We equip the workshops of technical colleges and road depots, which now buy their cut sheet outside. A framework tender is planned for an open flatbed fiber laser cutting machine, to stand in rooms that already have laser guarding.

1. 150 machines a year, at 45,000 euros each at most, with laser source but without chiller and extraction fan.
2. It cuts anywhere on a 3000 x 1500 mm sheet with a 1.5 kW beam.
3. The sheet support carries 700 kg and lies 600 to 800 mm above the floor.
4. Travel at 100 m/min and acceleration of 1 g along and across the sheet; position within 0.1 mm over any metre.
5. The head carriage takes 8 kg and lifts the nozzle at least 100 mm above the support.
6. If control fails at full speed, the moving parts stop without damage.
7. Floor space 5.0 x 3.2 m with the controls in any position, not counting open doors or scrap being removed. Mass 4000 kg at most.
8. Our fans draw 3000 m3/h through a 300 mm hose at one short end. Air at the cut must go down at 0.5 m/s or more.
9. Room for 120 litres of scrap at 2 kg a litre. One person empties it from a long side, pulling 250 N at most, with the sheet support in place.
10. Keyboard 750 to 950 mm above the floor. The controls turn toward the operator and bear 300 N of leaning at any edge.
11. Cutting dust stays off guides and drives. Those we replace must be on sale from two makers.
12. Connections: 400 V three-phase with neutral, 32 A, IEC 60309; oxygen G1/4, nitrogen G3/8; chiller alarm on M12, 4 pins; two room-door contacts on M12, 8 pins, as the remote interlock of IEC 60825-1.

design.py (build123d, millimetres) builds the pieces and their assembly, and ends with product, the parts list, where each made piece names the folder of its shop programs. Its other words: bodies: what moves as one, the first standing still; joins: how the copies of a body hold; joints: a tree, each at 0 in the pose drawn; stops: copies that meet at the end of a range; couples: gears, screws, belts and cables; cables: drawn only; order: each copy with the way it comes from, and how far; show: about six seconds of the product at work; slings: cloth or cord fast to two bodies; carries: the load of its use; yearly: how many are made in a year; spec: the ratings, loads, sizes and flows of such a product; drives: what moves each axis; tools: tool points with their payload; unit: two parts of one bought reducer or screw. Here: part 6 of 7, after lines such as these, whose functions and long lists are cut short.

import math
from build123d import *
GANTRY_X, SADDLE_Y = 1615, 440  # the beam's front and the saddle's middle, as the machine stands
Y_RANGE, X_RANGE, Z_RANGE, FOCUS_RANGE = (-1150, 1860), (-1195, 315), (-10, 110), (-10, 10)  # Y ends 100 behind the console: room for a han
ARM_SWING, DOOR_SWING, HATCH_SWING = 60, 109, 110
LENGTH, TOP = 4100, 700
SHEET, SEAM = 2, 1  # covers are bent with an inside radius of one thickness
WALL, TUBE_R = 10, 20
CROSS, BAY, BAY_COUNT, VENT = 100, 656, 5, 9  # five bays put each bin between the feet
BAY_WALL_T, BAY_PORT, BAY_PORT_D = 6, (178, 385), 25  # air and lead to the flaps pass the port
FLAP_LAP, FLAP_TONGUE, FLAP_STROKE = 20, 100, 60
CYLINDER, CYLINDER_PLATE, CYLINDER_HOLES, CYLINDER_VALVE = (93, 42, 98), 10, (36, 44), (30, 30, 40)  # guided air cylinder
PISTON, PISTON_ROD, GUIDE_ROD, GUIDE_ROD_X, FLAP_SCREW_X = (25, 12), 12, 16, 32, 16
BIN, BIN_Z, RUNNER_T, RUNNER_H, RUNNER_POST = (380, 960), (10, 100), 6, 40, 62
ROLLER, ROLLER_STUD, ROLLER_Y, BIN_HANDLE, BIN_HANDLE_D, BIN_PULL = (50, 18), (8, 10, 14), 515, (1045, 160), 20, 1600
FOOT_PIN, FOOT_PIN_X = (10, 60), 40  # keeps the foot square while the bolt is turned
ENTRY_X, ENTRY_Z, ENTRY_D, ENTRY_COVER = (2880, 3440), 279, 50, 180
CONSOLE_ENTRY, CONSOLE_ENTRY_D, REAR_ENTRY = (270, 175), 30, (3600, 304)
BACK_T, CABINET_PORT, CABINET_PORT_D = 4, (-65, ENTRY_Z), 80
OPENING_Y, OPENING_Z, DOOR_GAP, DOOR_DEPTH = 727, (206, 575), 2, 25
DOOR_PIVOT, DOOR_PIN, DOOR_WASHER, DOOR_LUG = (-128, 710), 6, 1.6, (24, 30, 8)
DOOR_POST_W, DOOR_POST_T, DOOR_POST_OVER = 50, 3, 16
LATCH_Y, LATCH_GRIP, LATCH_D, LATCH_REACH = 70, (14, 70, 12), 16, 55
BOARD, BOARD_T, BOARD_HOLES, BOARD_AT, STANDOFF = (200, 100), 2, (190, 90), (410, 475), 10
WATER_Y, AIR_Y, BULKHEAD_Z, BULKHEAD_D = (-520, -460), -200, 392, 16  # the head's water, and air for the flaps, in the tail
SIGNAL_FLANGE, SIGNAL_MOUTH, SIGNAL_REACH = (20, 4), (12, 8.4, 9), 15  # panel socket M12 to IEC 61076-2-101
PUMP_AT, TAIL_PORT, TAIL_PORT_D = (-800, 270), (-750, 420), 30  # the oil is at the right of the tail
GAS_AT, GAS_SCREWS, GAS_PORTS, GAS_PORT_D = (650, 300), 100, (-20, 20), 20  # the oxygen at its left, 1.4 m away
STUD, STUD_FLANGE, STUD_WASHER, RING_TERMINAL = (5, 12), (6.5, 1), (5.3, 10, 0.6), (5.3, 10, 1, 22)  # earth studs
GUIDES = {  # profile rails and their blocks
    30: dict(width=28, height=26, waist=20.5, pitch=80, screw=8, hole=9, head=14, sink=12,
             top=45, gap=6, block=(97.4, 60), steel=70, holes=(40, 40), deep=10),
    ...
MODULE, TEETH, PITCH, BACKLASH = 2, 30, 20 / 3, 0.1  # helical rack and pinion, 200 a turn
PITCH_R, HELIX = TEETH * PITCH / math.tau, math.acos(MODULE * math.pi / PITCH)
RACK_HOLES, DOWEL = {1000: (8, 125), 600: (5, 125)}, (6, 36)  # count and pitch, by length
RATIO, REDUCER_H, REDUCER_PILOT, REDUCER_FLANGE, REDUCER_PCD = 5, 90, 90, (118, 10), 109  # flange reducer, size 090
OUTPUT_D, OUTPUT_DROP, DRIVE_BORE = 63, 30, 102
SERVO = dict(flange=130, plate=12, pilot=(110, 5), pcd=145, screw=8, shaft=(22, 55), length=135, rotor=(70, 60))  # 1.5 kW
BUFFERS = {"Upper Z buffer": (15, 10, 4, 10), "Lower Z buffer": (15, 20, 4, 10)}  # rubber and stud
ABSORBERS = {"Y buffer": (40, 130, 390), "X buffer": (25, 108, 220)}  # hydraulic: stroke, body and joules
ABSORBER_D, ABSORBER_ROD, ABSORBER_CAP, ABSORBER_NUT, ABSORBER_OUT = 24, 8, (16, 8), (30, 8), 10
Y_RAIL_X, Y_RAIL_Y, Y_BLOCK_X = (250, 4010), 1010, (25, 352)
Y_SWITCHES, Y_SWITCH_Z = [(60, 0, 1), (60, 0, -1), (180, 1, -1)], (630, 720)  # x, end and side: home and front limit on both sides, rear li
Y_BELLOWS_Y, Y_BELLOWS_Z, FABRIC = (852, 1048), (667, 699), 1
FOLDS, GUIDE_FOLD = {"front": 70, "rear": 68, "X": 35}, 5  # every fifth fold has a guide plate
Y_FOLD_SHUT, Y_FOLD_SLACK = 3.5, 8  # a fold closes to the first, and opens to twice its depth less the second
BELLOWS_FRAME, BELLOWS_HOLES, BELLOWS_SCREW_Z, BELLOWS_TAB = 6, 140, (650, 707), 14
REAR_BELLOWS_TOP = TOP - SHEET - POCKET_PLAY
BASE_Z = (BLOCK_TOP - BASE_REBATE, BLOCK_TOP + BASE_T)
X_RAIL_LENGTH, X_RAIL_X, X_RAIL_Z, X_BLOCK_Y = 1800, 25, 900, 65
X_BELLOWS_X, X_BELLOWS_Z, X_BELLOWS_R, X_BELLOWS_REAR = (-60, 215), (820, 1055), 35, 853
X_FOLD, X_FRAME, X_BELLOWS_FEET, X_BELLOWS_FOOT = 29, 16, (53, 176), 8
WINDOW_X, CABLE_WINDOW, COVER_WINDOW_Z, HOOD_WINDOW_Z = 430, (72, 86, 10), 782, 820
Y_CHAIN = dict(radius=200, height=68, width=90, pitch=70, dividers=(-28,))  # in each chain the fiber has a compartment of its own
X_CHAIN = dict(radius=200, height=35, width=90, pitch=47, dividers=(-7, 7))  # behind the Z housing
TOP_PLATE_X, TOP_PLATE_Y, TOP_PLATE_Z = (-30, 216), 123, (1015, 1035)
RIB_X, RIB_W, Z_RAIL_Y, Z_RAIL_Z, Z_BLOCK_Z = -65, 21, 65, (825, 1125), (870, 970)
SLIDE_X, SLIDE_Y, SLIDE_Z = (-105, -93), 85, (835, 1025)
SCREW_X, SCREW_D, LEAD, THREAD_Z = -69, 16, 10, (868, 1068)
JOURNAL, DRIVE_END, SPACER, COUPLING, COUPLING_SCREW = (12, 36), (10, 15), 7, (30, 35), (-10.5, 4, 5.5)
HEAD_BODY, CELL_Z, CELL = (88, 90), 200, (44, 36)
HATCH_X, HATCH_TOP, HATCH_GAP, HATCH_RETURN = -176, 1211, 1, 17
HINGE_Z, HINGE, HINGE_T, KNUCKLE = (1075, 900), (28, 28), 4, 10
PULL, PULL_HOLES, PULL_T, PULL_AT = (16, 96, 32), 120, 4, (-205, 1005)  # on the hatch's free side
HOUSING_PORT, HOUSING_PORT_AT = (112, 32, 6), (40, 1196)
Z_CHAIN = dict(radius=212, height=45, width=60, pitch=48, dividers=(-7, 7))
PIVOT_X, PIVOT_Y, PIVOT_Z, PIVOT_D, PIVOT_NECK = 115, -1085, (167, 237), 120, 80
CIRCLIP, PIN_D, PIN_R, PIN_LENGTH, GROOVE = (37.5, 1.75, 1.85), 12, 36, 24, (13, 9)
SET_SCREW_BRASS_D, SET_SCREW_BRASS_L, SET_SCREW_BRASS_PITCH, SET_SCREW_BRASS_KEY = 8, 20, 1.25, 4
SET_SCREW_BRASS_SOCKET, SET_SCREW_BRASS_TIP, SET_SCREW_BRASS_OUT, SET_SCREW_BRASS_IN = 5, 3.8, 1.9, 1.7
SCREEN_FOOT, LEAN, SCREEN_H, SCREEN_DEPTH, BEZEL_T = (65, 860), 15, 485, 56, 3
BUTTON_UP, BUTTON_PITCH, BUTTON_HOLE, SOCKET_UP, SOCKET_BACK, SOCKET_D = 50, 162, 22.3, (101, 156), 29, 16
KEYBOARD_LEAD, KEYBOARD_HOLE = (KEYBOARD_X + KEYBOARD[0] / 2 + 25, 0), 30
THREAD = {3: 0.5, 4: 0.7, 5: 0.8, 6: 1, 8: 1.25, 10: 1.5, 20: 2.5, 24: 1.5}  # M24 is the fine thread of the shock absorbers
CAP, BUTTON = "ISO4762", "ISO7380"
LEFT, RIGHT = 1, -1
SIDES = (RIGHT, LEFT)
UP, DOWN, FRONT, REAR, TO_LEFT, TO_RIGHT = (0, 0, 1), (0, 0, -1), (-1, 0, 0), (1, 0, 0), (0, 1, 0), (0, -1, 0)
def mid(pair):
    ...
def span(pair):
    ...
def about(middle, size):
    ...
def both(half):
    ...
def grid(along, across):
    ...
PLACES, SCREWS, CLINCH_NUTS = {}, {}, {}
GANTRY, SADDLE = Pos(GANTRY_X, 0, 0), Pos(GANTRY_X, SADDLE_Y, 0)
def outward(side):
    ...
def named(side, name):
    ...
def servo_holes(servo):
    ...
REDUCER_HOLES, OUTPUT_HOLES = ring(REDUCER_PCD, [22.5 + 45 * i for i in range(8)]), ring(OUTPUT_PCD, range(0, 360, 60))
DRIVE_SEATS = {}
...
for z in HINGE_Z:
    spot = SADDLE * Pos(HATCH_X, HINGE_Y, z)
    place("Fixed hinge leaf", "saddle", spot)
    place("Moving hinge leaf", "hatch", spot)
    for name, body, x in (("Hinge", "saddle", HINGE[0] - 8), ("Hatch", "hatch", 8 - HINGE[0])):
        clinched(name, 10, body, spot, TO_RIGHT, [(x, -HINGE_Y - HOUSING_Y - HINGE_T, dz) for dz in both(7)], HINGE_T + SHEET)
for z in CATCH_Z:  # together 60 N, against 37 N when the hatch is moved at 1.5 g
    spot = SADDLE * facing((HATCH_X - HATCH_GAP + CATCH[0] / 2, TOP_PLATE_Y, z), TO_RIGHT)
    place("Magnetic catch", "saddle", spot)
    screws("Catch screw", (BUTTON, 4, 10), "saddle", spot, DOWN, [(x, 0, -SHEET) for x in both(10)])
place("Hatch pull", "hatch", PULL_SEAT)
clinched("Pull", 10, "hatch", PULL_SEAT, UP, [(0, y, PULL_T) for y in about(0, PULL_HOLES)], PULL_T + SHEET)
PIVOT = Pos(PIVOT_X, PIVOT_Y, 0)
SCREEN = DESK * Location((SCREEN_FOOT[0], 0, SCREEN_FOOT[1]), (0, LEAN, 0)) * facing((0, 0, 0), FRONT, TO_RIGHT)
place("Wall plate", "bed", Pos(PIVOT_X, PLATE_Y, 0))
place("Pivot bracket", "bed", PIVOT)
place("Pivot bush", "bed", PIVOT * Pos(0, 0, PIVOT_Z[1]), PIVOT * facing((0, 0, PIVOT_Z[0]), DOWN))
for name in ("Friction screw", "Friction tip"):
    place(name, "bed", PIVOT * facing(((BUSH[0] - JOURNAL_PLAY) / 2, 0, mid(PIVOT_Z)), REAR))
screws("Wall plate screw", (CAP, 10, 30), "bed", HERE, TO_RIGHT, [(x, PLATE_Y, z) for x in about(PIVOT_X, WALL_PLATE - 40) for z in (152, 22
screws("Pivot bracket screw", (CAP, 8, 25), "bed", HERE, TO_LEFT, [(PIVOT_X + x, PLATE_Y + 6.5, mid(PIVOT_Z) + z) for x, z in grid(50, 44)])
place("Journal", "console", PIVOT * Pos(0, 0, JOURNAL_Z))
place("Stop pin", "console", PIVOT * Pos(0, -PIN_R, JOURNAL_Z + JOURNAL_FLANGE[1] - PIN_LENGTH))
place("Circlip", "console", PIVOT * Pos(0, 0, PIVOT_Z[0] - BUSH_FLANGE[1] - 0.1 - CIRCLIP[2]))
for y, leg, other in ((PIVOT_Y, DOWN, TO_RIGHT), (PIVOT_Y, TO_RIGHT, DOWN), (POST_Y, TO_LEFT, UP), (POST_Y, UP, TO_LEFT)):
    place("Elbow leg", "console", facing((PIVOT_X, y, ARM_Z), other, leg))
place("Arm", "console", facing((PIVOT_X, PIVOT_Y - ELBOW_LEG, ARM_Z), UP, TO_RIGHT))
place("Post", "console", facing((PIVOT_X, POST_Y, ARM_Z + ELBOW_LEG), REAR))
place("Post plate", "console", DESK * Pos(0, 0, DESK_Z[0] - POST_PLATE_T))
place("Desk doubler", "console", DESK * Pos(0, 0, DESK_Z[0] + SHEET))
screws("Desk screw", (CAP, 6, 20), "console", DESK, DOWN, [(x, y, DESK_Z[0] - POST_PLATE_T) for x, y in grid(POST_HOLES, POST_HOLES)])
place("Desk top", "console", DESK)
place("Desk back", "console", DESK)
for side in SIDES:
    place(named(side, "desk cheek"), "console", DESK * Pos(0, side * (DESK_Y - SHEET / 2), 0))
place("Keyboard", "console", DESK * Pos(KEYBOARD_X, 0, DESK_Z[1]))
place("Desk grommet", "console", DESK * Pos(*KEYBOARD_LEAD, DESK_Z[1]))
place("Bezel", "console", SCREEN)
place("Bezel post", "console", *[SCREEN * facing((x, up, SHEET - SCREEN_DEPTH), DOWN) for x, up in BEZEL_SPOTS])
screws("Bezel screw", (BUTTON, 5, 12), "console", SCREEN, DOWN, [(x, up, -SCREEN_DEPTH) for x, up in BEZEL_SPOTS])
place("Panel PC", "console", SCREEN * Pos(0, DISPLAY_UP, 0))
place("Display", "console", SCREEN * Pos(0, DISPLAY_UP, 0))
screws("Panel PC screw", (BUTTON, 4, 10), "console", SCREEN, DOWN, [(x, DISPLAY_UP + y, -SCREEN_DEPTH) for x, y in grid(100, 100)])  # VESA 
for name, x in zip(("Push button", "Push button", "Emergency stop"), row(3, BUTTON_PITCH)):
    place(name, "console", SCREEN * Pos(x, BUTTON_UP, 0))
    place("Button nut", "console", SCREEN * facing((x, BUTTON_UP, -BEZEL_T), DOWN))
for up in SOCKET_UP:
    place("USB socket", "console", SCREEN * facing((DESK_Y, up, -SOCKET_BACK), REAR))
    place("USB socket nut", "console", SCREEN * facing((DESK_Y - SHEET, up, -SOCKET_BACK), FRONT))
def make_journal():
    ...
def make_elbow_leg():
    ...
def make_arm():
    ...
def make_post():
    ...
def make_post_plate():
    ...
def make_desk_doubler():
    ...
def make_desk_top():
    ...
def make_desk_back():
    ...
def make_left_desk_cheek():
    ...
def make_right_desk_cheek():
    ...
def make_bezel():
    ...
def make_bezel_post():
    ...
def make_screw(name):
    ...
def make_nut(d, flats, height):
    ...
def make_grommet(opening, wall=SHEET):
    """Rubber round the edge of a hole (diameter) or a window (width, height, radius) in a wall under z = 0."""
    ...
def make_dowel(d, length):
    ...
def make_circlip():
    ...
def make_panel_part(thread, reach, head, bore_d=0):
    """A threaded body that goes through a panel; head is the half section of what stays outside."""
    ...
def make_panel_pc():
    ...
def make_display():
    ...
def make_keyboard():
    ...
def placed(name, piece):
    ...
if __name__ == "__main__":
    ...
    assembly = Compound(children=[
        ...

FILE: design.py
        *placed("Journal", make_journal()),  # Journal
        *placed("Stop pin", make_dowel(PIN_D, PIN_LENGTH)),  # Stop pin
        *placed("Circlip", make_circlip()),  # Circlip
        *placed("Elbow leg", make_elbow_leg()),  # Elbow leg
        *placed("Arm", make_arm()),  # Arm
        *placed("Post", make_post()),  # Post
        *placed("Post plate", make_post_plate()),  # Post plate
        *placed("Desk doubler", make_desk_doubler()),  # Desk doubler
        *placed("Desk screw", make_screw("Desk screw")),  # Desk screw
        *placed("Desk top", make_desk_top()),  # Desk top
        *placed("Desk back", make_desk_back()),  # Desk back
        *placed("Right desk cheek", make_right_desk_cheek()),  # Right desk cheek
        *placed("Left desk cheek", make_left_desk_cheek()),  # Left desk cheek
        *placed("Keyboard", make_keyboard()),  # Keyboard
        *placed("Desk grommet", make_grommet((KEYBOARD_HOLE,))),  # Desk grommet
        *placed("Bezel", make_bezel()),  # Bezel
        *placed("Bezel post", make_bezel_post()),  # Bezel post
        *placed("Bezel screw", make_screw("Bezel screw")),  # Bezel screw
        *placed("Panel PC", make_panel_pc()),  # Panel PC
        *placed("Display", make_display()),  # Display
        *placed("Panel PC screw", make_screw("Panel PC screw")),  # Panel PC screw
        *placed("Push button", make_panel_part(22, 42, [(16, 0), (16, 8), (13, 10), (13, 14)])),  # Push button
        *placed("Button nut", make_nut(22, 27, 4)),  # Button nut
        *placed("Emergency stop", make_panel_part(22, 42, [(15, 0), (15, 8), (17, 9), (17, 15), (12, 19)])),  # Emergency stop
        *placed("USB socket", make_panel_part(SOCKET_D, 20, [(10, 0), (10, 3), (8, 5)])),  # USB socket
        *placed("USB socket nut", make_nut(SOCKET_D, 19, 3)),  # USB socket nut
    ])


# ================================================================ product
STEEL, PLATE, ALUMINIUM, ACRYLIC = "mild steel S235", "steel DC01", "aluminium 6061-T6", "acrylic"
WHITE, GREY, DARK, BLACK = "#f0f0f0 paint", "#c4c5c0 paint", "#5c5c5e paint", "#262422 paint"

SEATS = ", ".join(name for name in PLACES if "rail seat" in name)
MADE = [  # material, finish, pieces
    (STEEL, BLACK, "Left upper tube, Right upper tube, Left lower tube, Right lower tube, Tube stiffener, Upper cross tube, Lower cross tube, "
                   "Front upper cross tube, Front lower cross tube, End plate, Rear end plate, Bay wall, Duct half, Plain duct half, Rear duct half, Duct cap, Duct flange, Duct roof, "
                   "Hopper plate, Hopper end, Source shelf, Comb, Deck post, Foot pad, Y stop, Flap, Bin runner, Bin handle, " + SEATS),
    (PLATE, BLACK, "Fume spigot, Scrap bin"),
    ("cast iron", "#141416 paint", "Foot"),
    (STEEL, "#332e29 steel", "Slat"),
    (PLATE, WHITE, "Rail guard, Deck, Left front skin, Right front skin, Left rear skin, Right rear skin, Left cap band, Right cap band, Left cap side, "
                   "Right cap side, Tail band, Left tail side, Right tail side, Cabinet shell, Cabinet side, Cabinet door, Left hood, Right hood, Hood lid, "
                   "Left cover lid, Right cover lid, Cover rim, Tail rim, Left housing side, Right housing side, Housing back, Hatch, "
                   "Desk top, Desk back, Left desk cheek, Right desk cheek"),
    (STEEL, WHITE, "Cabinet back, Door post, Door lug, Chain bridge, X chain bracket, Desk doubler"),
    (PLATE, GREY, "Left front skirt, Right front skirt, Left rear skirt, Right rear skirt, Front tray, Rear tray, Trough"),
    (STEEL, GREY, "Tray bracket, Trough bracket"),
    (PLATE, DARK, "Left rear panel, Right rear panel, Entry cover, Cover wall, Left cover band, Right cover band, Left housing lid, Right housing lid"),
    (STEEL, DARK, "Left cover post, Right cover post, Y chain bracket, Bezel, Bezel post"),
    (STEEL, "#7c7c7c paint", "Journal, Elbow leg, Arm, Post, Post plate"),
    (ALUMINIUM, "#7c7c7c paint", "Wall plate, Pivot bracket"),
    (ALUMINIUM, "anodised aluminium", "Left base, Right base, Cheek, Beam, X stop, Motor plate, Mesh block, Top plate, Saddle plate, Fixed bearing block, "
                                      "Floating bearing block, Bearing cap, Z motor plate, Nut block, Z slide"),
    (STEEL, "zinc steel", "Striker, X striker, Y dog, X dog, Z chain bracket"),
    (PLATE, "zinc steel", "Z flag"),
    ("galvanised steel DX51D", "zinc steel", "Bellows ledge"),
    (PLATE, "#6cb33f paint", "Trim"),
    (ACRYLIC, "#6cb33f plastic", "Hatch window"),
    (ACRYLIC, "#646466 plastic", "Brow fascia, Hatch fascia"),
    ("FR4", "green plastic", "Terminal board"),
]


def bought(name, material, finish, grams=None, threads=()):
    entry = {"bought": name, "material": material, "finish": finish}
    return entry | ({"grams": grams} if grams else {}) | ({"threads": list(threads)} if threads else {})


def thread(male, d, start, way, depth, pitch=None):
    return {"male": male, "d": d, "pitch": pitch or THREAD[d], "from": list(start), "to": [a + depth * b for a, b in zip(start, way)]}


def tapped(d, points, z, way, depth):
    return [thread(False, d, (x, y, z), way, depth) for x, y in points]


def guide_set(axis, size, length, rating, grams_a_mm, block_grams):
    g, name = GUIDES[size], f"profile rail and carriage {size}, standard, {length} long, {rating} kN"
    return {f"{axis} rail": bought(name, "bearing steel", "ground steel", round(grams_a_mm * length)),
            f"{axis} block": bought(name, "bearing steel", "ground steel", block_grams, tapped(g["screw"], grid(*g["holes"]), g["top"], DOWN, g["deep"]))}


def panel_nut(d, pitch, flats, height):
    return bought(f"thin panel nut M{d}x{pitch}, hexagon {flats}, {height} thick", "brass", "nickel", threads=[thread(False, d, (0, 0, 0), UP, height, pitch)])


def buffer(d, height, stud, length):
    return bought(f"rubber buffer {d} x {height} M{stud}, one stud {length} mm", "rubber", "black rubber", threads=[thread(True, stud, (0, 0, 0), DOWN, length)])


def absorber_entry(stroke, body, joules):
    return bought(f"hydraulic shock absorber M{ABSORBER_D}x1.5, stroke {stroke}, {joules} J a stroke, to 3 m/s", "steel", "blackened steel", round(2.8 * body),
                  [thread(True, ABSORBER_D, (0, 0, 0), DOWN, body)])


def x_bellows(side):
    frames, folds = 2 * BELLOWS_FRAME, FOLDS["X"]
    shut, drawn_out = frames + folds * Y_FOLD_SHUT, frames + folds * (2 * X_FOLD - Y_FOLD_SLACK)
    return bought(f"U-shaped bellows {span(X_BELLOWS_X)} x {span(X_BELLOWS_Z)}, {folds} folds {X_FOLD} deep, {shut:g} to {drawn_out:g} long, flame-resistant, guide plates, steel end frames, {named(side, 'run').lower()}",
                  "fabric", "#2b2825 fabric", 1900)


def y_bellows(run, top, frames):
    folds, depth = FOLDS[run], top - Y_BELLOWS_Z[0]
    shut, drawn_out = frames + folds * Y_FOLD_SHUT, frames + folds * (2 * depth - Y_FOLD_SLACK)
    return bought(f"flat bellows 196 x {depth}, {folds} folds, {shut:g} to {drawn_out:g} long, flame-resistant, guide plates, steel end frames, {run} run",
                  "fabric", "#2a2929 fabric", 1500)


def chain_entry(chain, grams):
    return bought("cable chain {height} x {width}, radius {radius}, with dividers, end links and tie slots".format(**chain), "PA6-GF30", "#1c1c1c plastic", grams)


RACK_SET = "helical rack and pinion set, module 2, 30 teeth, hardened and ground, grade 6"
REDUCER = "planetary reducer size 090, 5:1, flange output, 130 N m"
SERVO_NAME = "AC servo motor 400 V 1.5 kW, 7.16 N m, 3000 rpm at most (rated speed 2000), flange 130, with 20-bit encoder"
Z_SERVO_NAME = "AC servo motor 230 V 0.4 kW, 1.27 N m, 3000 rpm, flange 60, with 20-bit encoder and 24 V brake 1.3 N m"
BALL_SCREW = "ball screw and nut 16 x 10, thread 200 long, 10.8 kN, flange and oil port to DIN 69051-5"
HEAD_NAME = "autofocus laser cutting head 24 V 12 W, QBH, water-cooled, focus motor 30 N with encoder, capacitive height sensor"
LATCH, HINGE_NAME = "quarter-turn cabinet latch M16 with T grip, lock, tongue and friction spring", "surface hinge 56 x 28 with stop at 110 degrees"
FRICTION_SCREW = "set screw with brass tip M8 x 20, socket 4"
SWITCH_NAME, PC_NAME = "main switch 400 V 32 A, 4-pole, plate 64 x 64", "industrial panel PC 22 inch, 24 V 60 W"
GROMMETS = [("Duct grommet", ENTRY_D, WALL), ("Console grommet", CONSOLE_ENTRY_D, WALL), ("Tray grommet", ENTRY_D, SHEET), ("Cabinet grommet", CABINET_PORT_D, SHEET),
            ("Desk grommet", KEYBOARD_HOLE, SHEET), ("Tail grommet", TAIL_PORT_D, SHEET), ("Bay grommet", BAY_PORT_D, BAY_WALL_T),
            ("Window grommet", "{} x {}".format(*CABLE_WINDOW), SHEET), ("Housing grommet", "{} x {}".format(*HOUSING_PORT), SHEET)]
CYLINDER_NAME = f"guided air cylinder {PISTON[0]} x {FLAP_STROKE}, 6 bar, with its 5/2 solenoid valve 24 V 1 W"
ROLLER_NAME = "steel roller {} x {} on a sealed ball bearing, stud M8, 600 N".format(*ROLLER)
BOUGHT = {
    **{name: {"bought": f"{kind} M{d}x{length}", "finish": "blackened steel" if kind == CAP else "zinc steel"} for name, (kind, d, length) in SCREWS.items()},
    **guide_set("Y", 30, span(Y_RAIL_X), 38.7, 4.47, 880), **guide_set("X", 20, X_RAIL_LENGTH, 17.8, 2.21, 300), **guide_set("Z", 15, span(Z_RAIL_Z), 11.4, 1.45, 180),
    **{name: bought(RACK_SET, "steel C45", "ground steel") for name in ("Rack 1000", "Rack 600", "Y pinion", "X pinion")},
    "Reducer": bought(REDUCER, "steel", "grey steel", 2900, tapped(5, REDUCER_HOLES, 0, UP, REDUCER_FLANGE[1]) + tapped(8, servo_holes(SERVO), REDUCER_H, DOWN, 16)),
    "Reducer output": bought(REDUCER, "steel", "ground steel", 1000, tapped(6, OUTPUT_HOLES, -OUTPUT_DROP, UP, 12)),
    "Reducer input": bought(REDUCER, "steel", "ground steel", 300),
    "Servo motor": bought(SERVO_NAME, "steel", "black paint", 4400), "Servo rotor": bought(SERVO_NAME, "steel", "ground steel", 1400),
    "Z motor": bought(Z_SERVO_NAME, "steel", "black paint", 1400), "Z motor rotor": bought(Z_SERVO_NAME, "steel", "ground steel", 300),
    "Ball screw": bought(BALL_SCREW, "bearing steel", "bright steel", 350, [thread(True, JOURNAL[0], (0, 0, span(THREAD_Z) + JOURNAL[1]), DOWN, 14, 1)]),
    "Ball nut": bought(BALL_SCREW, "bearing steel", "grey steel", 241),
    **{f"Fixed bearing {ring_name} ring": bought("angular contact ball bearing 7001, 12 x 28 x 8", "bearing steel", "ground steel") for ring_name in ("inner", "outer")},
    **{f"Floating bearing {ring_name} ring": bought("sealed deep groove ball bearing 10 x 26 x 8", "bearing steel", "ground steel") for ring_name in ("inner", "outer")},
    "Bearing spacer": bought("ground spacer sleeve 12 x 17 x 7", "steel", "ground steel"),
    "Bearing nut": bought("ball screw lock nut M12x1, 19 x 7, with brass-tipped locking screw", "steel", "blackened steel",
                          threads=[thread(False, JOURNAL[0], (0, 0, 0), UP, 7, 1)]),
    **{name: {"bought": f"CLINCH M{d}"} for name, d in CLINCH_NUTS.items()},
    "Motor plate washer": {"bought": "ISO7089 M8"}, **{f"{axis} rack dowel": {"bought": "ISO2338 {}x{}".format(*DOWEL)} for axis in "XY"},
    **{name: bought(f"rubber grommet for a {hole} hole, {wall} mm wall", "rubber", "black rubber") | {"flexible": True} for name, hole, wall in GROMMETS},
    "Coupling": bought("clamping jaw coupling 30 x 35, bores 10 and 14, 7 N m", "aluminium", "aluminium",
                       threads=[thread(False, 3, (x, -0.5, z), TO_RIGHT, 9) for x, _, z in COUPLING_SPOTS]),
    **{name: buffer(*size) for name, size in BUFFERS.items()},
    **{name: absorber_entry(*size) for name, size in ABSORBERS.items()},
    "Buffer nut": bought(f"lock nut M{ABSORBER_D}x1.5 for a shock absorber, hexagon {ABSORBER_NUT[0]}, {ABSORBER_NUT[1]} thick", "steel", "blackened steel",
                         threads=[thread(False, ABSORBER_D, (0, 0, 0), UP, ABSORBER_NUT[1])]),
    "Flap cylinder": bought(CYLINDER_NAME, "aluminium", "anodised aluminium", 950),
    "Flap piston": bought(CYLINDER_NAME, "steel", "ground steel", 600, tapped(5, [(x, 0) for x in both(FLAP_SCREW_X)], 0, DOWN, CYLINDER_PLATE)),
    "Roller stud": bought(ROLLER_NAME, "steel", "zinc steel", threads=[thread(True, ROLLER_STUD[0], (0, 0, 0), DOWN, RUNNER_T)]), "Roller": bought(ROLLER_NAME, "steel", "zinc steel"),
    "Hatch pull": bought(f"bow handle, holes {PULL_HOLES} apart", "zinc", "black paint"),
    "Y switch": bought("inductive proximity sensor M12, 24 V, 4 mm", "brass", "nickel", 50, [thread(True, 12, (0, 0, 0), UP, span(Y_SWITCH_Z), 1)]),
    "Y switch nut": panel_nut(12, 1, 17, 4),
    **{name: bought("inductive proximity sensor, block 30 x 14 x 18, 24 V, 5 mm", "ABS", "orange plastic", 25) for name in ("X switch", "Z switch")},
    "Front Y bellows": y_bellows("front", Y_BELLOWS_Z[1], BELLOWS_FRAME + SHEET), "Rear Y bellows": y_bellows("rear", REAR_BELLOWS_TOP, 2 * SHEET),
    "Left X bellows": x_bellows(LEFT), "Right X bellows": x_bellows(RIGHT),
    "Y chain": chain_entry(Y_CHAIN, 3600), "X chain": chain_entry(X_CHAIN, 1600), "Z chain": chain_entry(Z_CHAIN, 800),
    "Cutting head": bought(HEAD_NAME, "aluminium", "black anodised aluminium", 2900), "Lens cell": bought(HEAD_NAME, "aluminium", "aluminium", 120),
    **{name: bought(HEAD_NAME, "glass", "clear") for name in ("Collimating lens", "Focus lens", "Protective window")},
    "Ceramic ring": bought(HEAD_NAME, "ceramic", "white plastic", 20), "Lock ring": bought(HEAD_NAME, "stainless steel 304", "bright steel"),
    "Nozzle": bought(HEAD_NAME, "copper", "copper"), "Height preamplifier": bought(HEAD_NAME, "aluminium", "aluminium", 120),
    "Fiber plug": bought(HEAD_NAME, "stainless steel 304", "bright steel", 200),
    "Levelling bolt": {"bought": "ISO4017 M20x60", "finish": "blackened steel"}, "Levelling nut": {"bought": "ISO4035 M20", "finish": "blackened steel"},
    "Door pin": bought("shoulder screw 6 x 10, M5, ISO 7379, 12.9", "steel", "blackened steel", threads=[thread(True, 5, (0, 0, 0), DOWN, 9.5)]),
    "Door washer": {"bought": "NYLON M6"},
    "Latch barrel": bought(LATCH, "zinc", "black paint", threads=[thread(True, LATCH_D, (0, 0, 0), DOWN, DOOR_DEPTH + DOOR_POST_T - 0.1, 1)]),
    "Latch grip": bought(LATCH, "zinc", "black paint", threads=[thread(False, 4, (0, 0, -DOOR_DEPTH - DOOR_POST_T - 3), UP, 12)]),
    "Latch tongue": bought("latch tongue 55 long, square hole 7", "steel", "zinc steel"), "Latch nut": panel_nut(16, 1, 19, 3),
    "Fixed hinge leaf": bought(HINGE_NAME, "zinc", "black paint"), "Moving hinge leaf": bought(HINGE_NAME, "zinc", "black paint"),
    "Magnetic catch": bought("magnetic catch 40 x 14 x 16, neodymium, floating poles, 30 N", "PA6", "black plastic", 25, tapped(4, [(x, 0) for x in both(10)], 0, UP, 10)),
    "Standoff": {"bought": f"STANDOFF M3x{STANDOFF}"},
    "Servo drive": bought("servo drive 3 x 400 V 1.5 kW, 16 A peak, with safe torque off", "aluminium", "dark grey plastic", 2000),
    "Z servo drive": bought("servo drive 230 V 0.4 kW, 8.5 A peak, with safe torque off", "aluminium", "dark grey plastic", 1100),
    "Motion controller": bought("laser cutting motion controller with height control, 24 V 12 W", "steel", "grey paint", 900),
    "Breaker": bought("circuit breaker 400 V 32 A, 4-pole", "PA6", "white plastic", 460),
    "Mains filter": bought("mains filter 400 V 32 A, three phases and neutral", "steel", "zinc steel", 900),
    "Contactor": bought("contactor 400 V 32 A, 3-pole, with mirror contact, coil 24 V 5 W", "PA6", "grey plastic", 500),
    "Safety relay": bought("safety relay 24 V 3 W, two channels, monitored reset, four instant contacts and four delayed 0.5 s", "PA6", "yellow plastic", 250),
    "Power supply": bought("enclosed power supply 230 V to 24 V 211 W, 8.8 A", "aluminium", "aluminium", 660),
    "Fuse block": bought("fuse holder 400 V, 8 poles, with fuses 10 x 38: three of 16 A, three of 10 A, two of 6 A", "PA6", "white plastic", 450),
    "Earth bar": bought("earth terminal bar, 12 ways", "brass", "brass", 230),
    "Neutral bar": bought("insulated neutral terminal bar 400 V 63 A, 6 ways, finger-safe", "PA6", "blue plastic", 80),
    "Earth stud": bought("weld stud M5 x 12, ISO 13918 PT, steel 4.8, copper plated", "mild steel S235", "copper plated steel", 1.6, [thread(True, STUD[0], (0, 0, 2), UP, STUD[1] - 2)]),
    "Ring terminal": bought("crimp ring terminal M5, 4-6 mm2", "copper", "bright steel"),
    "Stud washer": bought("toothed lock washer DIN 6797 M5", "spring steel", "zinc steel"), "Stud nut": {"bought": "ISO4032 M5"},
    "Fan filter": bought("fan filter 80 x 80 x 10 with washable mat", "PA6", "black plastic", 20),
    "Toothed washer": bought("toothed lock washer DIN 6797 M4", "spring steel", "zinc steel"),
    "Fan": bought("axial fan 80 x 80 x 25, 24 V 2 W, 64 m3/h", "PBT-GF30", "black plastic", 85),
    "Main switch": bought(SWITCH_NAME, "PA6", "black plastic", 190, tapped(4, grid(48, 48), 0, DOWN, 12)), "Main switch knob": bought(SWITCH_NAME, "PA6", "red plastic", 30),
    "Mains inlet": bought("mains appliance inlet plug IEC 60309, 400 V 32 A, 3P+N+E", "PA6", "red plastic", 220),
    "Laser source": bought("fiber laser source, 1.5 kW beam, 400 V 5 kW, water-cooled, 19 inch", "steel", "dark grey paint", 32000),
    "Oil pump": bought("timed oil pump 24 V 20 W, clear 1 litre tank with filler cap and level switch", "PA6", "grey plastic", 1800),
    "Oil distributor": bought("metering oil distributor, 5 outlets and a through port, unused ones plugged", "brass", "brass", 150),
    "Sensor box": bought("sensor distribution box, 8 ways, 24 V", "PA6", "yellow plastic", 150),
    "Gas valve block": bought("cutting gas valve block: two solenoid valves 24 V 8 W, proportional valve, check valves, 25 bar, cleaned for oxygen", "aluminium", "aluminium", 1300,
                              tapped(5, [(x, 0) for x in about(0, GAS_SCREWS)], 0, UP, 10)),
    **{name: bought(kind, "brass", "nickel", threads=[thread(True, BULKHEAD_D, (0, 0, 0), DOWN, 22, 1.5)]) for name, kind in (
        ("Bulkhead fitting", "compression bulkhead union M16x1.5 for 6 mm water tube, 40 bar"), ("Air inlet", "bulkhead air coupling plug M16x1.5 for 8 mm tube, 10 bar"))},
    **{name: bought(f"signal panel socket M12, A-coded, {pins} pins, {rating}, panel thread M16x1.5", "brass", "nickel", 21, [thread(True, BULKHEAD_D, (0, 0, 0), DOWN, SIGNAL_REACH, 1.5)])
       for name, pins, rating in (("Guard socket", 8, "30 V, 2 A"), ("Chiller socket", 4, "250 V, 4 A"))},
    "Bulkhead nut": panel_nut(16, 1.5, 19, 3),
    "Pivot bush": bought("flanged plain bush 40 x 44 x 30, flange 52, plastic", "acetal (POM)", "grey plastic"),
    "Friction screw": bought(FRICTION_SCREW, "steel, 45H", "black steel", 5.07, [thread(True, 8, (0, 0, SET_SCREW_BRASS_OUT), UP, SET_SCREW_BRASS_L - SET_SCREW_BRASS_OUT)]),
    "Friction tip": bought(FRICTION_SCREW, "brass", "brass", 0.347),
    "Stop pin": {"bought": f"ISO2338 {PIN_D}x{PIN_LENGTH}"}, "Foot pin": bought("slotted spring pin ISO 8752 {} x {}, heavy duty".format(*FOOT_PIN), "spring steel", "blackened steel"),
    "Circlip": bought("shaft circlip DIN 471 40 x 1.75, groove 37.5 x 1.85", "spring steel", "blackened steel") | {"flexible": True},
    "Panel PC": bought(PC_NAME, "aluminium", "black paint", 4800, tapped(4, grid(100, 100), SHEET - SCREEN_DEPTH, UP, 10)),
    "Display": bought(PC_NAME, "glass", "#2a78c2 plastic", 1100),
    "Keyboard": bought("USB keyboard 5 V, 104 keys", "ABS", "#333336 plastic", 700),
    "Push button": bought("push button 22 mm, momentary, red, 1 NO, 24 V", "PA6", "#b02a30 plastic", 40, [thread(True, 22, (0, 0, 0), DOWN, 42, 1.5)]),
    "Emergency stop": bought("emergency stop button 22 mm, twist release, 2 NC, 24 V", "PA6", "#b02a30 plastic", 50, [thread(True, 22, (0, 0, 0), DOWN, 42, 1.5)]),
    "Button nut": panel_nut(22, 1.5, 27, 4),

    "USB socket": bought("USB panel socket M16 with cap", "PA6", "black plastic", 15, [thread(True, SOCKET_D, (0, 0, 0), DOWN, 20, 1)]),
    "USB socket nut": panel_nut(16, 1, 19, 3),
}
for name in ("Hinge screw", "Hatch screw", "Lid screw", "Pull screw", "Rim screw", "X bellows screw"):
    BOUGHT[name]["finish"] = "blackened steel"


def copies(names, side=0, only=None):
    """The copies of these pieces: all, those of one side, or those with the given numbers."""
    return [f"{name}-{i}" for name in names.split(", ") for i, (_, spot) in enumerate(PLACES[name], 1)
            if side * spot.position.Y >= 0 and (only is None or i in only)]


def spot_of(copy):
    name, number = copy.rsplit("-", 1)
    return PLACES[name][int(number) - 1][1]


def nearest(copy, names):
    return min(copies(names), key=lambda other: (spot_of(other).position - spot_of(copy).position).length)


def join(kind, names, to):
    """Joins each copy to the nearest of the others."""
    return [[copy, nearest(copy, to), kind] for copy in copies(names)]


def put(items, way=None, travel=0, **more):
    return [{"put": copies(items) if isinstance(items, str) else items} | ({"from": list(way), "travel": travel} if way else {}) | more]


def one_by_one(items, way, travel):
    return [step for copy in (copies(items) if isinstance(items, str) else items) for step in put([copy], way, travel)]


def fit(items, travel=None, sense=1):
    """Puts copies in along their own z, as screws go in."""
    steps = {}
    for copy in copies(items) if isinstance(items, str) else items:
        name = copy.rsplit("-", 1)[0]
        steps.setdefault((name, tuple(round(sense * c, 4) + 0 for c in Plane(spot_of(copy)).z_dir)), []).append(copy)
    return [step for (name, way), group in steps.items() for step in put(group, way, travel or SCREWS[name][2] + 2)]


def group(name, steps, way, travel, **more):
    return [{"group": name, "steps": sum(steps, [])}] + put([f"@{name}"], way, travel, **more)


def share(names, index, parts):
    """The copies that belong to one of several like units."""
    return [copy for name in names.split(", ") for n in [len(PLACES[name]) // parts] for copy in copies(name)[index * n:(index + 1) * n]]


DRIVES = list(DRIVE_SEATS)  # left Y, right Y, X
PINIONS = ("Y pinion-1", "Y pinion-2", "X pinion-1")
TUBES = ("Left lower tube, Right lower tube", "Left upper tube, Right upper tube")
LOWER_CROSS, UPPER_CROSS = "Front lower cross tube, Lower cross tube", "Front upper cross tube, Upper cross tube"
ELBOWS = ["Journal-1", "Elbow leg-1", "Elbow leg-2", "Arm-1", "Elbow leg-3", "Elbow leg-4", "Post-1", "Post plate-1"]


def sided(kind, names, to):
    return [[copy, named(side, to) + "-1", kind] for side in SIDES for copy in copies(names) if side * (spot_of(copy) * Pos(0, 1, 0)).position.Y > 0]


# The welded frame is stress-relieved as a whole, and all its seats are then milled from one zero on a gantry mill; the pieces list their own cuts only
# What is glued to the covers is held by acrylic foam tape, which is drawn without its thickness
JOINS = [  # MAG welds on the frame and the arm, TIG on the covers, stud welds for the earth
    *[[copy, tube, "weld"] for cross, tubes in ((LOWER_CROSS, TUBES[0]), (UPPER_CROSS, TUBES[1])) for copy in copies(cross) for tube in copies(tubes)],
    *join("weld", TUBES[1], TUBES[0]), *join("weld", "Tube stiffener, Y stop, " + SEATS, TUBES[1]),
    *sided("weld", "End plate, Rear end plate, Hopper plate, Foot pad", "lower tube"), *sided("weld", "End plate, Rear end plate", "upper tube"),
    *join("weld", "Bay wall, Duct half, Plain duct half, Rear duct half, Duct cap, Duct flange", LOWER_CROSS), *join("weld", "Bay wall, Deck post, Duct roof", UPPER_CROSS),
    *join("weld", "Hopper end", "Hopper plate"), *join("press", "Cylinder nut", "Duct half"), *join("press", "Source nut, Pump nut", "Tail band"),
    *join("press", "Y rack dowel", SEATS), *join("press", "X rack dowel", "Beam"),
    *[[runner, other, "weld"] for i in range(BAY_COUNT) for runner in share("Bin runner", i, BAY_COUNT) for other in share("Scrap bin, Bin handle", i, BAY_COUNT)],
    *[["Source shelf-1", tube, "weld"] for tube in copies("Lower cross tube")[-2:]], ["Fume spigot-1", "Duct flange-1", "weld"],
    *[[comb, tube, "weld"] for comb in copies("Comb") for tube in copies(UPPER_CROSS)[:-1]],
    *[[slat, comb, "rests"] for slat in copies("Slat") for comb in copies("Comb")],
    *[[foot, bolt, "rests"] for foot, bolt in zip(copies("Foot"), copies("Levelling bolt"))], *join("press", "Foot pin", "Foot"),
    *[[named(side, "cap band-1"), named(side, "cap side-1"), "weld"] for side in SIDES],
    *join("weld", "Left tail side, Right tail side", "Tail band"), *sided("glue", "Trim", "rear panel"),
    *join("weld", "Cabinet side, Cabinet back, Door post, Door lug", "Cabinet shell"), *join("press", "Standoff", "Cabinet back"),
    *[[named(side, name) + "-1", copies("Cover wall", side)[0], "weld"] for side in SIDES for name in ("cover band", "cover post")],
    *sided("weld", "Cover rim", "cover lid"), ["Tail rim-1", "Right cover lid-1", "weld"], *sided("press", "Rim nut", "cover band"),
    ["X chain bracket-1", "Housing back-1", "weld"],
    *[[name, named(side, "housing side") + "-1", "weld"] for side in SIDES for name in ("Housing back-1", "Chain bridge-1")],
    ["Left housing side-1", "Right housing side-1", "weld"], ["Brow fascia-1", "Left housing side-1", "glue"], *join("glue", "Hatch fascia, Hatch window", "Hatch"),
    *join("clamp", "Ball screw, Z motor rotor", "Coupling"), *join("glue", "Display", "Panel PC"),
    *join("press", "Fan nut", "Cabinet shell"), *join("press", "Inlet nut", "Left cap side"), *join("press", "Hatch nut, Pull nut", "Hatch"),
    *join("press", "Hinge nut", "Right housing side"), *sided("press", "Hood lid nut", "hood"), *join("press", "X bellows anchor nut", "Cover wall"),
    *[[nut, named(LEFT if spot_of(nut).position.Y > SADDLE_Y else RIGHT, "housing side-1"), "press"] for nut in copies("Lid nut, X bellows nut")],
    *[[stud, sheet, "weld"] for stud, sheet in zip(copies("Earth stud"), ("Cabinet door-1", "Cabinet door-2", "Left cap side-1", "End plate-1"))],
    *join("press", "Floating bearing inner ring", "Ball screw"),
    *[[a, b, "weld"] for a, b in zip(ELBOWS, ELBOWS[1:])], *join("press", "Stop pin", "Journal"), *join("snap", "Circlip", "Journal"),
    *join("press", "Pivot bush", "Pivot bracket"),
    *[[cheek, sheet, "weld"] for cheek in copies("Left desk cheek, Right desk cheek") for sheet in copies("Desk top, Desk back, Desk doubler")],
    *join("weld", "Desk doubler", "Desk back"), *join("weld", "Bezel post", "Bezel"), *join("rests", "Keyboard", "Desk top"),
]


def drive_steps(i):
    pinion = PINIONS[i]
    pinion_screws = share("Y pinion screw", i, 2) if i < 2 else "X pinion screw"
    away = [round(5 * c, 3) + 0 for c in Plane(DRIVE_SEATS[DRIVES[i]]).y_dir]  # out of mesh
    steps = [put(share("Reducer, Reducer output, Reducer input", i, 3)), put(share("Motor plate", i, 3), DOWN, 60), fit(share("Reducer screw", i, 3)),
             put([pinion], DOWN, 40), fit(pinion_screws), put(share("Servo motor, Servo rotor", i, 3), UP, 80), fit(share("Servo screw", i, 3))]
    return (group(f"{DRIVES[i]} drive", steps, None, 0, path=[away, [0, 0, 300]]) + put(share("Motor plate washer", i, 3), UP, 10) + fit(share("Motor plate screw", i, 3))
            + put(share("Mesh block", i, 3), UP, 300) + fit(share("Mesh block screw, Mesh screw", i, 3)))


def press_in(items):
    return fit(items, 5)


def earth_steps(number):
    return [step for name in ("Ring terminal", "Stud washer", "Stud nut") for step in fit([f"{name}-{number}"], 14)]


def both_sides(steps):
    return [step for side in SIDES for step in steps(side, lambda name: named(side, name), outward(side))]


def slide_on(blocks, way, off, clear_way):
    """Blocks go on over the rail's end, the farthest first."""
    return [step for copy in blocks for step in put([copy], path=[[off * c for c in way], [300 * c for c in clear_way]])]


def bin_steps(i):
    near, far = share("Bin runner", i, BAY_COUNT)
    rollers = [step for stud, roller in zip(share("Roller stud", i, BAY_COUNT), share("Roller", i, BAY_COUNT)) for step in put([stud, roller], Plane(spot_of(stud)).z_dir, 10)]
    return group(f"bin {i + 1} with rollers", [put(share("Scrap bin", i, BAY_COUNT)), put([near], FRONT, 30), put(share("Bin handle", i, BAY_COUNT), REAR, 30), put([far], REAR, 30), rollers],
                 TO_LEFT, BIN_PULL)


FRAME_STEPS = [
    put("Right lower tube"), put(LOWER_CROSS, TO_LEFT, 200), put("Left lower tube", TO_LEFT, 200), put("Foot pad", DOWN, 50),
    put("Hopper plate", UP, 400), put("Hopper end", UP, 400),
    *[group(f"duct {i + 1}", [put(share("Duct half", i, BAY_COUNT)), press_in(share("Cylinder nut", i, BAY_COUNT))], UP, 300) for i in range(BAY_COUNT)],
    one_by_one("Plain duct half, Rear duct half", UP, 300), put("Duct cap", UP, 300), put("Bay wall", UP, 300), put("Source shelf", UP, 300),
    both_sides(lambda side, of, out: group(of("stayed tube"), [put(of("upper tube")), put(copies("Tube stiffener", side), UP, 220)], UP, 100)),
    put(UPPER_CROSS, UP, 300), put("Duct roof", UP, 300), put("End plate", FRONT, 50), put("Rear end plate", REAR, 50),
    put("Duct flange", REAR, 50), put("Fume spigot", REAR, 50), put("Comb, Deck post, Y stop, " + SEATS, UP, 200),
    put("Flap cylinder, Flap piston", DOWN, 200), fit("Cylinder screw"), put("Flap", path=[[0, 180, 0], [0, 0, 550]]), fit("Flap screw"),
    put(["Earth stud-4"], FRONT, 20), put("Levelling nut", DOWN, 30), put("Levelling bolt", DOWN, 70),
]
ORDER = [  # every screw on gantry, saddle and slide is set with medium thread locker; rails and racks are pushed to their shoulders as they are screwed down
    put("Foot"), put("Foot pin", UP, 40), group("frame", FRAME_STEPS, UP, 100), fit("Bay grommet", 15), put("Slat", UP, 100),
    earth_steps(4), fit("Duct grommet, Console grommet", 15),
    # Y axis
    put("Y rail", UP, 100), fit("Y rail screw"), one_by_one(copies("Rack 1000, Rack 600", only=range(1, 5)), UP, 100), fit("Y rack screw"), fit("Y rack dowel", 40),
    slide_on(copies("Y block", only=(2, 4)), FRONT, 1840, UP), slide_on(copies("Y block", only=(1, 3)), FRONT, 1450, UP),
    fit(copies("Y buffer"), 150), put(copies("Buffer nut", only=(1, 3)), path=[[-81, 0, 0], [0, 0, 100]]), put(copies("Buffer nut", only=(2, 4)), path=[[81, 0, 0], [0, 0, 100]]),
    put("Y dog", UP, 100), fit("Y dog screw"), put("Rail guard", UP, 100),
    *[put(share("Bellows ledge", i, 2), path=[[0, 4 * side, 0], [0, 0, 100]]) for i, side in enumerate((LEFT, RIGHT))], fit("Guard screw"), put("Rear Y bellows", UP, 400),
    both_sides(lambda side, of, out: group(of("gantry foot"), [
        put(of("base")), put(copies("Cheek", side), UP, 50), fit(copies("Cheek screw", side)), put(copies("Striker", side), DOWN, 50), fit(copies("Striker screw", side)),
        put(copies("Y switch", side), UP, 100), fit(copies("Y switch nut", side), 60)], UP, 200)),
    fit("Y block screw"), drive_steps(0), drive_steps(1), put(copies("Oil distributor", only=(1, 2)), UP, 50), fit(share("Distributor screw", 0, 2)),
    put("Front Y bellows", UP, 400), fit("Bellows anchor screw, Y bellows screw"),
    group("beam", [put("Beam"), put("Trough bracket", DOWN, 50), fit("Trough bracket screw")], UP, 300), fit("Beam screw"),
    both_sides(lambda side, of, out: group(of("drive hood"), [put(of("hood")), press_in(copies("Hood lid nut", side))], None, 0, path=[[0, -side * 205, 0], [700, 0, 0]])),
    fit("Hood screw"), fit(copies("Window grommet", only=(1, 2)), 10),
    put("Trough", UP, 300), fit("Trough screw"), put("X chain", UP, 300), fit("X chain anchor screw"),
    # X axis
    fit("X rail", 100), fit("X rail screw"), one_by_one(["Rack 1000-5", "Rack 600-5"], UP, 100), fit("X rack screw"), fit("X rack dowel", 40),
    slide_on(["X block-1", "X block-2"], TO_LEFT, 600, UP), slide_on(["X block-3", "X block-4"], TO_LEFT, 600, FRONT),
    put("X stop, X dog", UP, 100), fit("X stop screw, X dog screw"), fit(["X buffer-1", "X buffer-2"], 130, -1), fit(["Buffer nut-5", "Buffer nut-6"], 60, -1),
    group("top plate", [put("Top plate"), put("X switch", DOWN, 40), fit("X switch screw"), put("X striker", DOWN, 40), fit("X striker screw")], UP, 200),
    fit(share("X block screw", 0, 2)),
    group("saddle plate", [put("Saddle plate"), put(["Sensor box-1", "Oil distributor-3"], REAR, 40), fit("Box screw"), fit(share("Distributor screw", 2, 4)),
                           put("Z rail", FRONT, 40), fit("Z rail screw")], FRONT, 200),
    fit(share("X block screw", 1, 2)), fit("Saddle screw"), drive_steps(2), put("Z switch", FRONT, 100), fit("Z switch screw"),
    # Z axis
    put(copies("Z block", only=(1, 3)), UP, 400), put(copies("Z block", only=(2, 4)), UP, 300),
    group("ball screw", [
        put("Ball screw, Ball nut"), group("nut block", [put("Nut block"), fit("Upper Z buffer, Lower Z buffer", 15)], UP, 260), fit("Ball nut screw"),
        put("Fixed bearing block", UP, 80), *[put(share("Fixed bearing inner ring, Fixed bearing outer ring", i, 2), UP, 70) for i in range(2)],
        put("Bearing cap", UP, 50), fit("Bearing cap screw"), put("Bearing spacer", UP, 50), put("Bearing nut", UP, 40), put("Coupling", UP, 30),
        put("Floating bearing inner ring, Floating bearing outer ring", DOWN, 30), put("Floating bearing block", DOWN, 40)], FRONT, 200),
    fit("Bearing block screw"), put("Z motor plate", UP, 200), fit("Z motor plate screw"), put("Z motor, Z motor rotor", UP, 200), fit("Z motor screw, Coupling screw"),
    put("Z slide", FRONT, 100), fit("Z block screw, Nut block screw"), put("Z flag", TO_LEFT, 50), fit("Flag screw"),
    put(["Oil distributor-4"], TO_RIGHT, 50), fit(share("Distributor screw", 3, 4)),
    put("Z chain bracket", FRONT, 100), fit("Z chain bracket screw"),
    put("Cutting head, Collimating lens, Protective window, Ceramic ring, Lock ring, Nozzle, Height preamplifier, Fiber plug, Lens cell, Focus lens", FRONT, 200),
    fit("Head screw"),
    group("housing", [put("Left housing side"), put("Housing back", TO_RIGHT, 100), put("Chain bridge", TO_RIGHT, 300), put("Right housing side", TO_RIGHT, 100),
                      put("X chain bracket", REAR, 50), press_in("Lid nut, Hinge nut, X bellows nut"), fit("Housing grommet", 10), put("Brow fascia", FRONT, 30),
                      put("Magnetic catch", TO_RIGHT, 40), fit("Catch screw")], UP, 550),
    fit("Housing screw, X chain screw"),
    # deck and cabinet
    put("Deck", UP, 200), fit("Deck screw"),
    group("cabinet", [put("Cabinet shell"), put("Door lug", REAR, 250), put("Door post", REAR, 250), put("Cabinet back", REAR, 50),
                      *[put(copies("Cabinet side", side), outward(side), 50) for side in SIDES], put("Standoff", REAR, 20), press_in("Fan nut")], FRONT, 300),
    put("Cabinet screw", path=[[-30, 0, 0], [0, 0, 60], [-300, 0, 0]]), *[put(name, path=[[0, 0, 200], [-300, 0, 0]]) for name in ("Fan filter", "Fan", "Fan screw")],
    put(", ".join(dict.fromkeys(name for name, _, _ in UNIT_AT)) + ", Terminal board", FRONT, 300), put("Toothed washer", FRONT, 300), fit("Unit screw, Earth screw, Board screw"),
    put("Door washer", FRONT, 50),
    both_sides(lambda side, of, out: group(of("door"), [
        put(copies("Cabinet door", side)), put(copies("Latch barrel, Latch grip", side), FRONT, 50), put(copies("Latch nut", side), REAR, 40),
        put([f"Earth stud-{SIDES.index(side) + 1}"], REAR, 20), earth_steps(SIDES.index(side) + 1)], FRONT, 100)),
    fit("Door pin", 15),
    both_sides(lambda side, of, out: [step for name in ("Latch tongue", "Latch screw") for step in put(
        copies(name, side), path=[[30, 0, 0], [0, 0, CABINET_PORT[1] - mid(DOOR_Z)], [0, side * LENGTH / 4, 0]])]),
    fit("Cabinet grommet", 10),
    # skins
    both_sides(lambda side, of, out: put(of("front skirt") + ", " + of("rear skirt"), out, 200)), fit("Skirt screw"),
    both_sides(lambda side, of, out: put(", ".join(map(of, ("front skin", "rear skin", "rear panel"))), out, 300) + put(copies("Trim", side), out, 300)),
    fit("Skin screw, Tab screw"),
    group("right cap", [put("Right cap band"), put("Right cap side", TO_RIGHT, 120)], FRONT, 150),
    group("left cap", [put("Left cap band"), put("Left cap side", TO_LEFT, 120), press_in("Inlet nut"), put(["Earth stud-3"], TO_RIGHT, 20), earth_steps(3),
                       put("Main switch", TO_RIGHT, 320), put("Main switch knob, Mains inlet", TO_LEFT, 150), fit("Main switch screw, Inlet screw")], FRONT, 150),
    group("tail", [put("Tail band"), put("Left tail side", TO_LEFT, 120), put("Right tail side", TO_RIGHT, 120), press_in("Source nut, Pump nut"),
                   fit("Bulkhead fitting, Air inlet, Guard socket, Chiller socket, Bulkhead nut", 130), fit("Tail grommet", 10), put("Gas valve block", REAR, 50), fit("Valve screw")], REAR, 200),
    fit("Cap screw"), put("Laser source", REAR, 550), put("Oil pump", REAR, 50), fit("Source screw, Pump screw"), *map(bin_steps, range(BAY_COUNT)),
    put("Entry cover, Tray bracket", TO_RIGHT, 300), fit("Entry cover screw, Tray bracket screw"),
    put("Front tray, Rear tray", TO_RIGHT, 300), fit("Tray screw"), fit("Tray grommet", 10, -1),
    put("Y chain", UP, 600), fit("Y chain anchor screw"), put("Y chain bracket", UP, 400), fit("Y chain bracket screw, Y chain screw"),
    put("Hood lid", UP, 50), fit("Hood lid screw"),
    # gantry covers
    both_sides(lambda side, of, out: group(of("end cover"), [
        put(copies("Cover wall", side)), put(of("cover band"), out, 50), put(of("cover post"), out, 200), press_in(copies("X bellows anchor nut, Rim nut", side)),
        *[fit(["Window grommet-3"], 10)] * (side == RIGHT)], out, 100)),
    fit("Cover wall screw"), put("Left X bellows, Right X bellows", UP, 600), fit("X bellows anchor screw, X bellows screw"),
    put("Z chain", UP, 200), fit("Z chain screw"), fit("Z chain anchor screw", 280), both_sides(lambda side, of, out: put(of("housing lid"), out, 150)), fit("Lid screw"),
    group("hatch", [put("Hatch"), press_in("Hatch nut, Pull nut"), put("Hatch fascia", FRONT, 20), put("Hatch window", FRONT, 20),
                    put("Hatch pull", TO_LEFT, 40), fit("Pull screw")], FRONT, 200),
    put("Fixed hinge leaf, Moving hinge leaf", TO_RIGHT, 30), fit("Hinge screw, Hatch screw"),
    both_sides(lambda side, of, out: group(of("lid"), [put(of("cover lid")), put(copies("Cover rim", side), outward(-side), 30),
                                                      *[put("Tail rim", TO_LEFT, 30)] * (side == RIGHT)], out, 50)), fit("Cover lid screw, Rim screw"),
    # console
    group("pivot", [put("Pivot bracket"), fit("Pivot bush", 40), put("Wall plate", TO_LEFT, 30), fit("Pivot bracket screw"),
                    group("arm", [put("Journal"), put("Stop pin", DOWN, 100), put(["Elbow leg-1"], UP, 50), put(["Elbow leg-2"], TO_RIGHT, 100), put("Arm", TO_RIGHT, 50),
                                  put(["Elbow leg-3"], TO_RIGHT, 50), put(["Elbow leg-4"], UP, 100), put("Post", UP, 50), put("Post plate", UP, 50)], UP, 120),
                    put("Circlip", DOWN, 20), put("Friction screw, Friction tip", REAR, 60)], TO_RIGHT, 300),
    fit("Wall plate screw"),
    group("desk", [
        put("Desk back"), put("Desk doubler", UP, 50), put("Desk top", FRONT, 400), put("Left desk cheek", TO_LEFT, 30), put("Right desk cheek", TO_RIGHT, 30),
        fit("Desk grommet", 10), fit("USB socket, USB socket nut", 30), put("Panel PC, Display", Plane(SCREEN).z_dir, 300), fit("Panel PC screw"),
        group("bezel", [put("Bezel"), fit("Bezel post", 30), fit("Push button, Emergency stop, Button nut", 60)], Plane(SCREEN).z_dir, 300), fit("Bezel screw")], UP, 50),
    fit("Desk screw"), put("Keyboard", UP, 100),
]
ORDER = sum(ORDER, [])


def hinge(name, on, moves, spot, axis, **more):
    return {"name": name, "type": "hinge", "on": on, "moves": moves, "at": list(spot.position), "axis": list(axis), **more}


def slide(name, on, moves, spot, axis, travel, **more):
    return {"name": name, "type": "slide", "on": on, "moves": moves, "at": list(spot.position), "axis": list(axis), "range": list(travel), **more}


RATED, PEAK, EFFICIENCY = 7.16, 21.5, 0.95  # N m at a 1.5 kW servo; the rated torque holds to 80 m/min and falls to 5.7 at 100
THRUST = RATIO * EFFICIENCY * 1000 / PITCH_R  # N at the rack for each N m
TURN = 360 / (TEETH * PITCH)

product = {
    "name": "Open fiber laser cutting machine 3015",
    "yearly": 150,
    "pieces": {name: {"folder": name.lower().replace(" ", "_"), "material": material, "finish": finish}
               for material, finish, names in MADE for name in names.split(", ")} | BOUGHT,
    "bodies": {body: [f"{name}-{i}" for name, spots in PLACES.items() for i, (on, _) in enumerate(spots, 1) if on == body]
               for body in dict.fromkeys(on for spots in PLACES.values() for on, _ in spots)},
    "joins": JOINS,

    "joints": [
        slide("Y", "bed", "gantry", GANTRY * Pos(mid(Y_BLOCK_X), 0, BASE_Z[0]), REAR, Y_RANGE),
        slide("X", "gantry", "saddle", SADDLE * Pos(X_RAIL_X, 0, TOP_PLATE_Z[0]), TO_LEFT, X_RANGE),
        slide("Z", "saddle", "slide", SADDLE * Pos(SLIDE_X[1], 0, mid(Z_BLOCK_Z)), UP, Z_RANGE),
        slide("focus", "slide", "lens", HEAD * Pos(0, 0, CELL_Z), UP, FOCUS_RANGE),
        *[hinge(f"{drive} {part}", "saddle" if drive == "X" else "gantry", f"{drive} {part}", seat, UP)
          for drive, seat in DRIVE_SEATS.items() for part in ("pinion", "rotor")],
        hinge("Z screw", "saddle", "Z screw", SPINDLE * Pos(0, 0, THREAD_Z[1]), UP),
        *[slide(f"flap {n}", "bed", f"flap {n}", spot, TO_LEFT, (0, FLAP_STROKE)) for n, (_, spot) in enumerate(PLACES["Flap piston"], 1)],
        # The bins stand on the floor on their rollers, and are drawn out to the left
        *[slide(f"bin {n}", "bed", f"bin {n}", spot, TO_LEFT, (0, BIN_PULL), loose=True) for n, (_, spot) in enumerate(PLACES["Bin handle"], 1)],
        *[hinge(body, body.split(" roller")[0], body, spot, REAR) for body, spot in PLACES["Roller"]],
        hinge("console", "bed", "console", PIVOT * Pos(0, 0, mid(PIVOT_Z)), UP, range=[-ARM_SWING, 0], holds_by=["Friction tip-1", "Journal-1"]),
        hinge("hatch", "saddle", "hatch", SADDLE * Pos(HATCH_X, HINGE_Y, mid(HINGE_Z)), UP, range=[0, HATCH_SWING]),
        *[joint for i, side in enumerate(SIDES, 1) for door, latch in [(named(side, "door").lower(), named(side, "latch").lower())] for joint in (
            hinge(door, "bed", door, Pos(DOOR_PIVOT[0], side * DOOR_PIVOT[1], mid(DOOR_Z)), (0, 0, -side), range=[0, DOOR_SWING], after={latch: 90}),
            hinge(latch, door, latch, spot_of(f"Latch grip-{i}"), FRONT, holds_by=[f"Latch grip-{i}", f"Latch barrel-{i}"]))],
    ],
    "couples": [
        *[couple for i, (drive, axis, sense, rack) in enumerate(zip(DRIVES, "YYX", (1, -1, 1), ("Rack 600-2", "Rack 600-3", "Rack 1000-5")), 1) for couple in (
            {"follows": f"{drive} pinion", "drive": axis, "ratio": sense * TURN, "between": [PINIONS[i - 1], rack], "unit": True},
            {"follows": f"{drive} rotor", "drive": f"{drive} pinion", "ratio": RATIO, "between": [f"Reducer input-{i}", f"Reducer output-{i}"], "unit": True})],
        {"follows": "Z screw", "drive": "Z", "ratio": -360 / LEAD, "between": ["Ball screw-1", "Ball nut-1"], "unit": True},
    ],
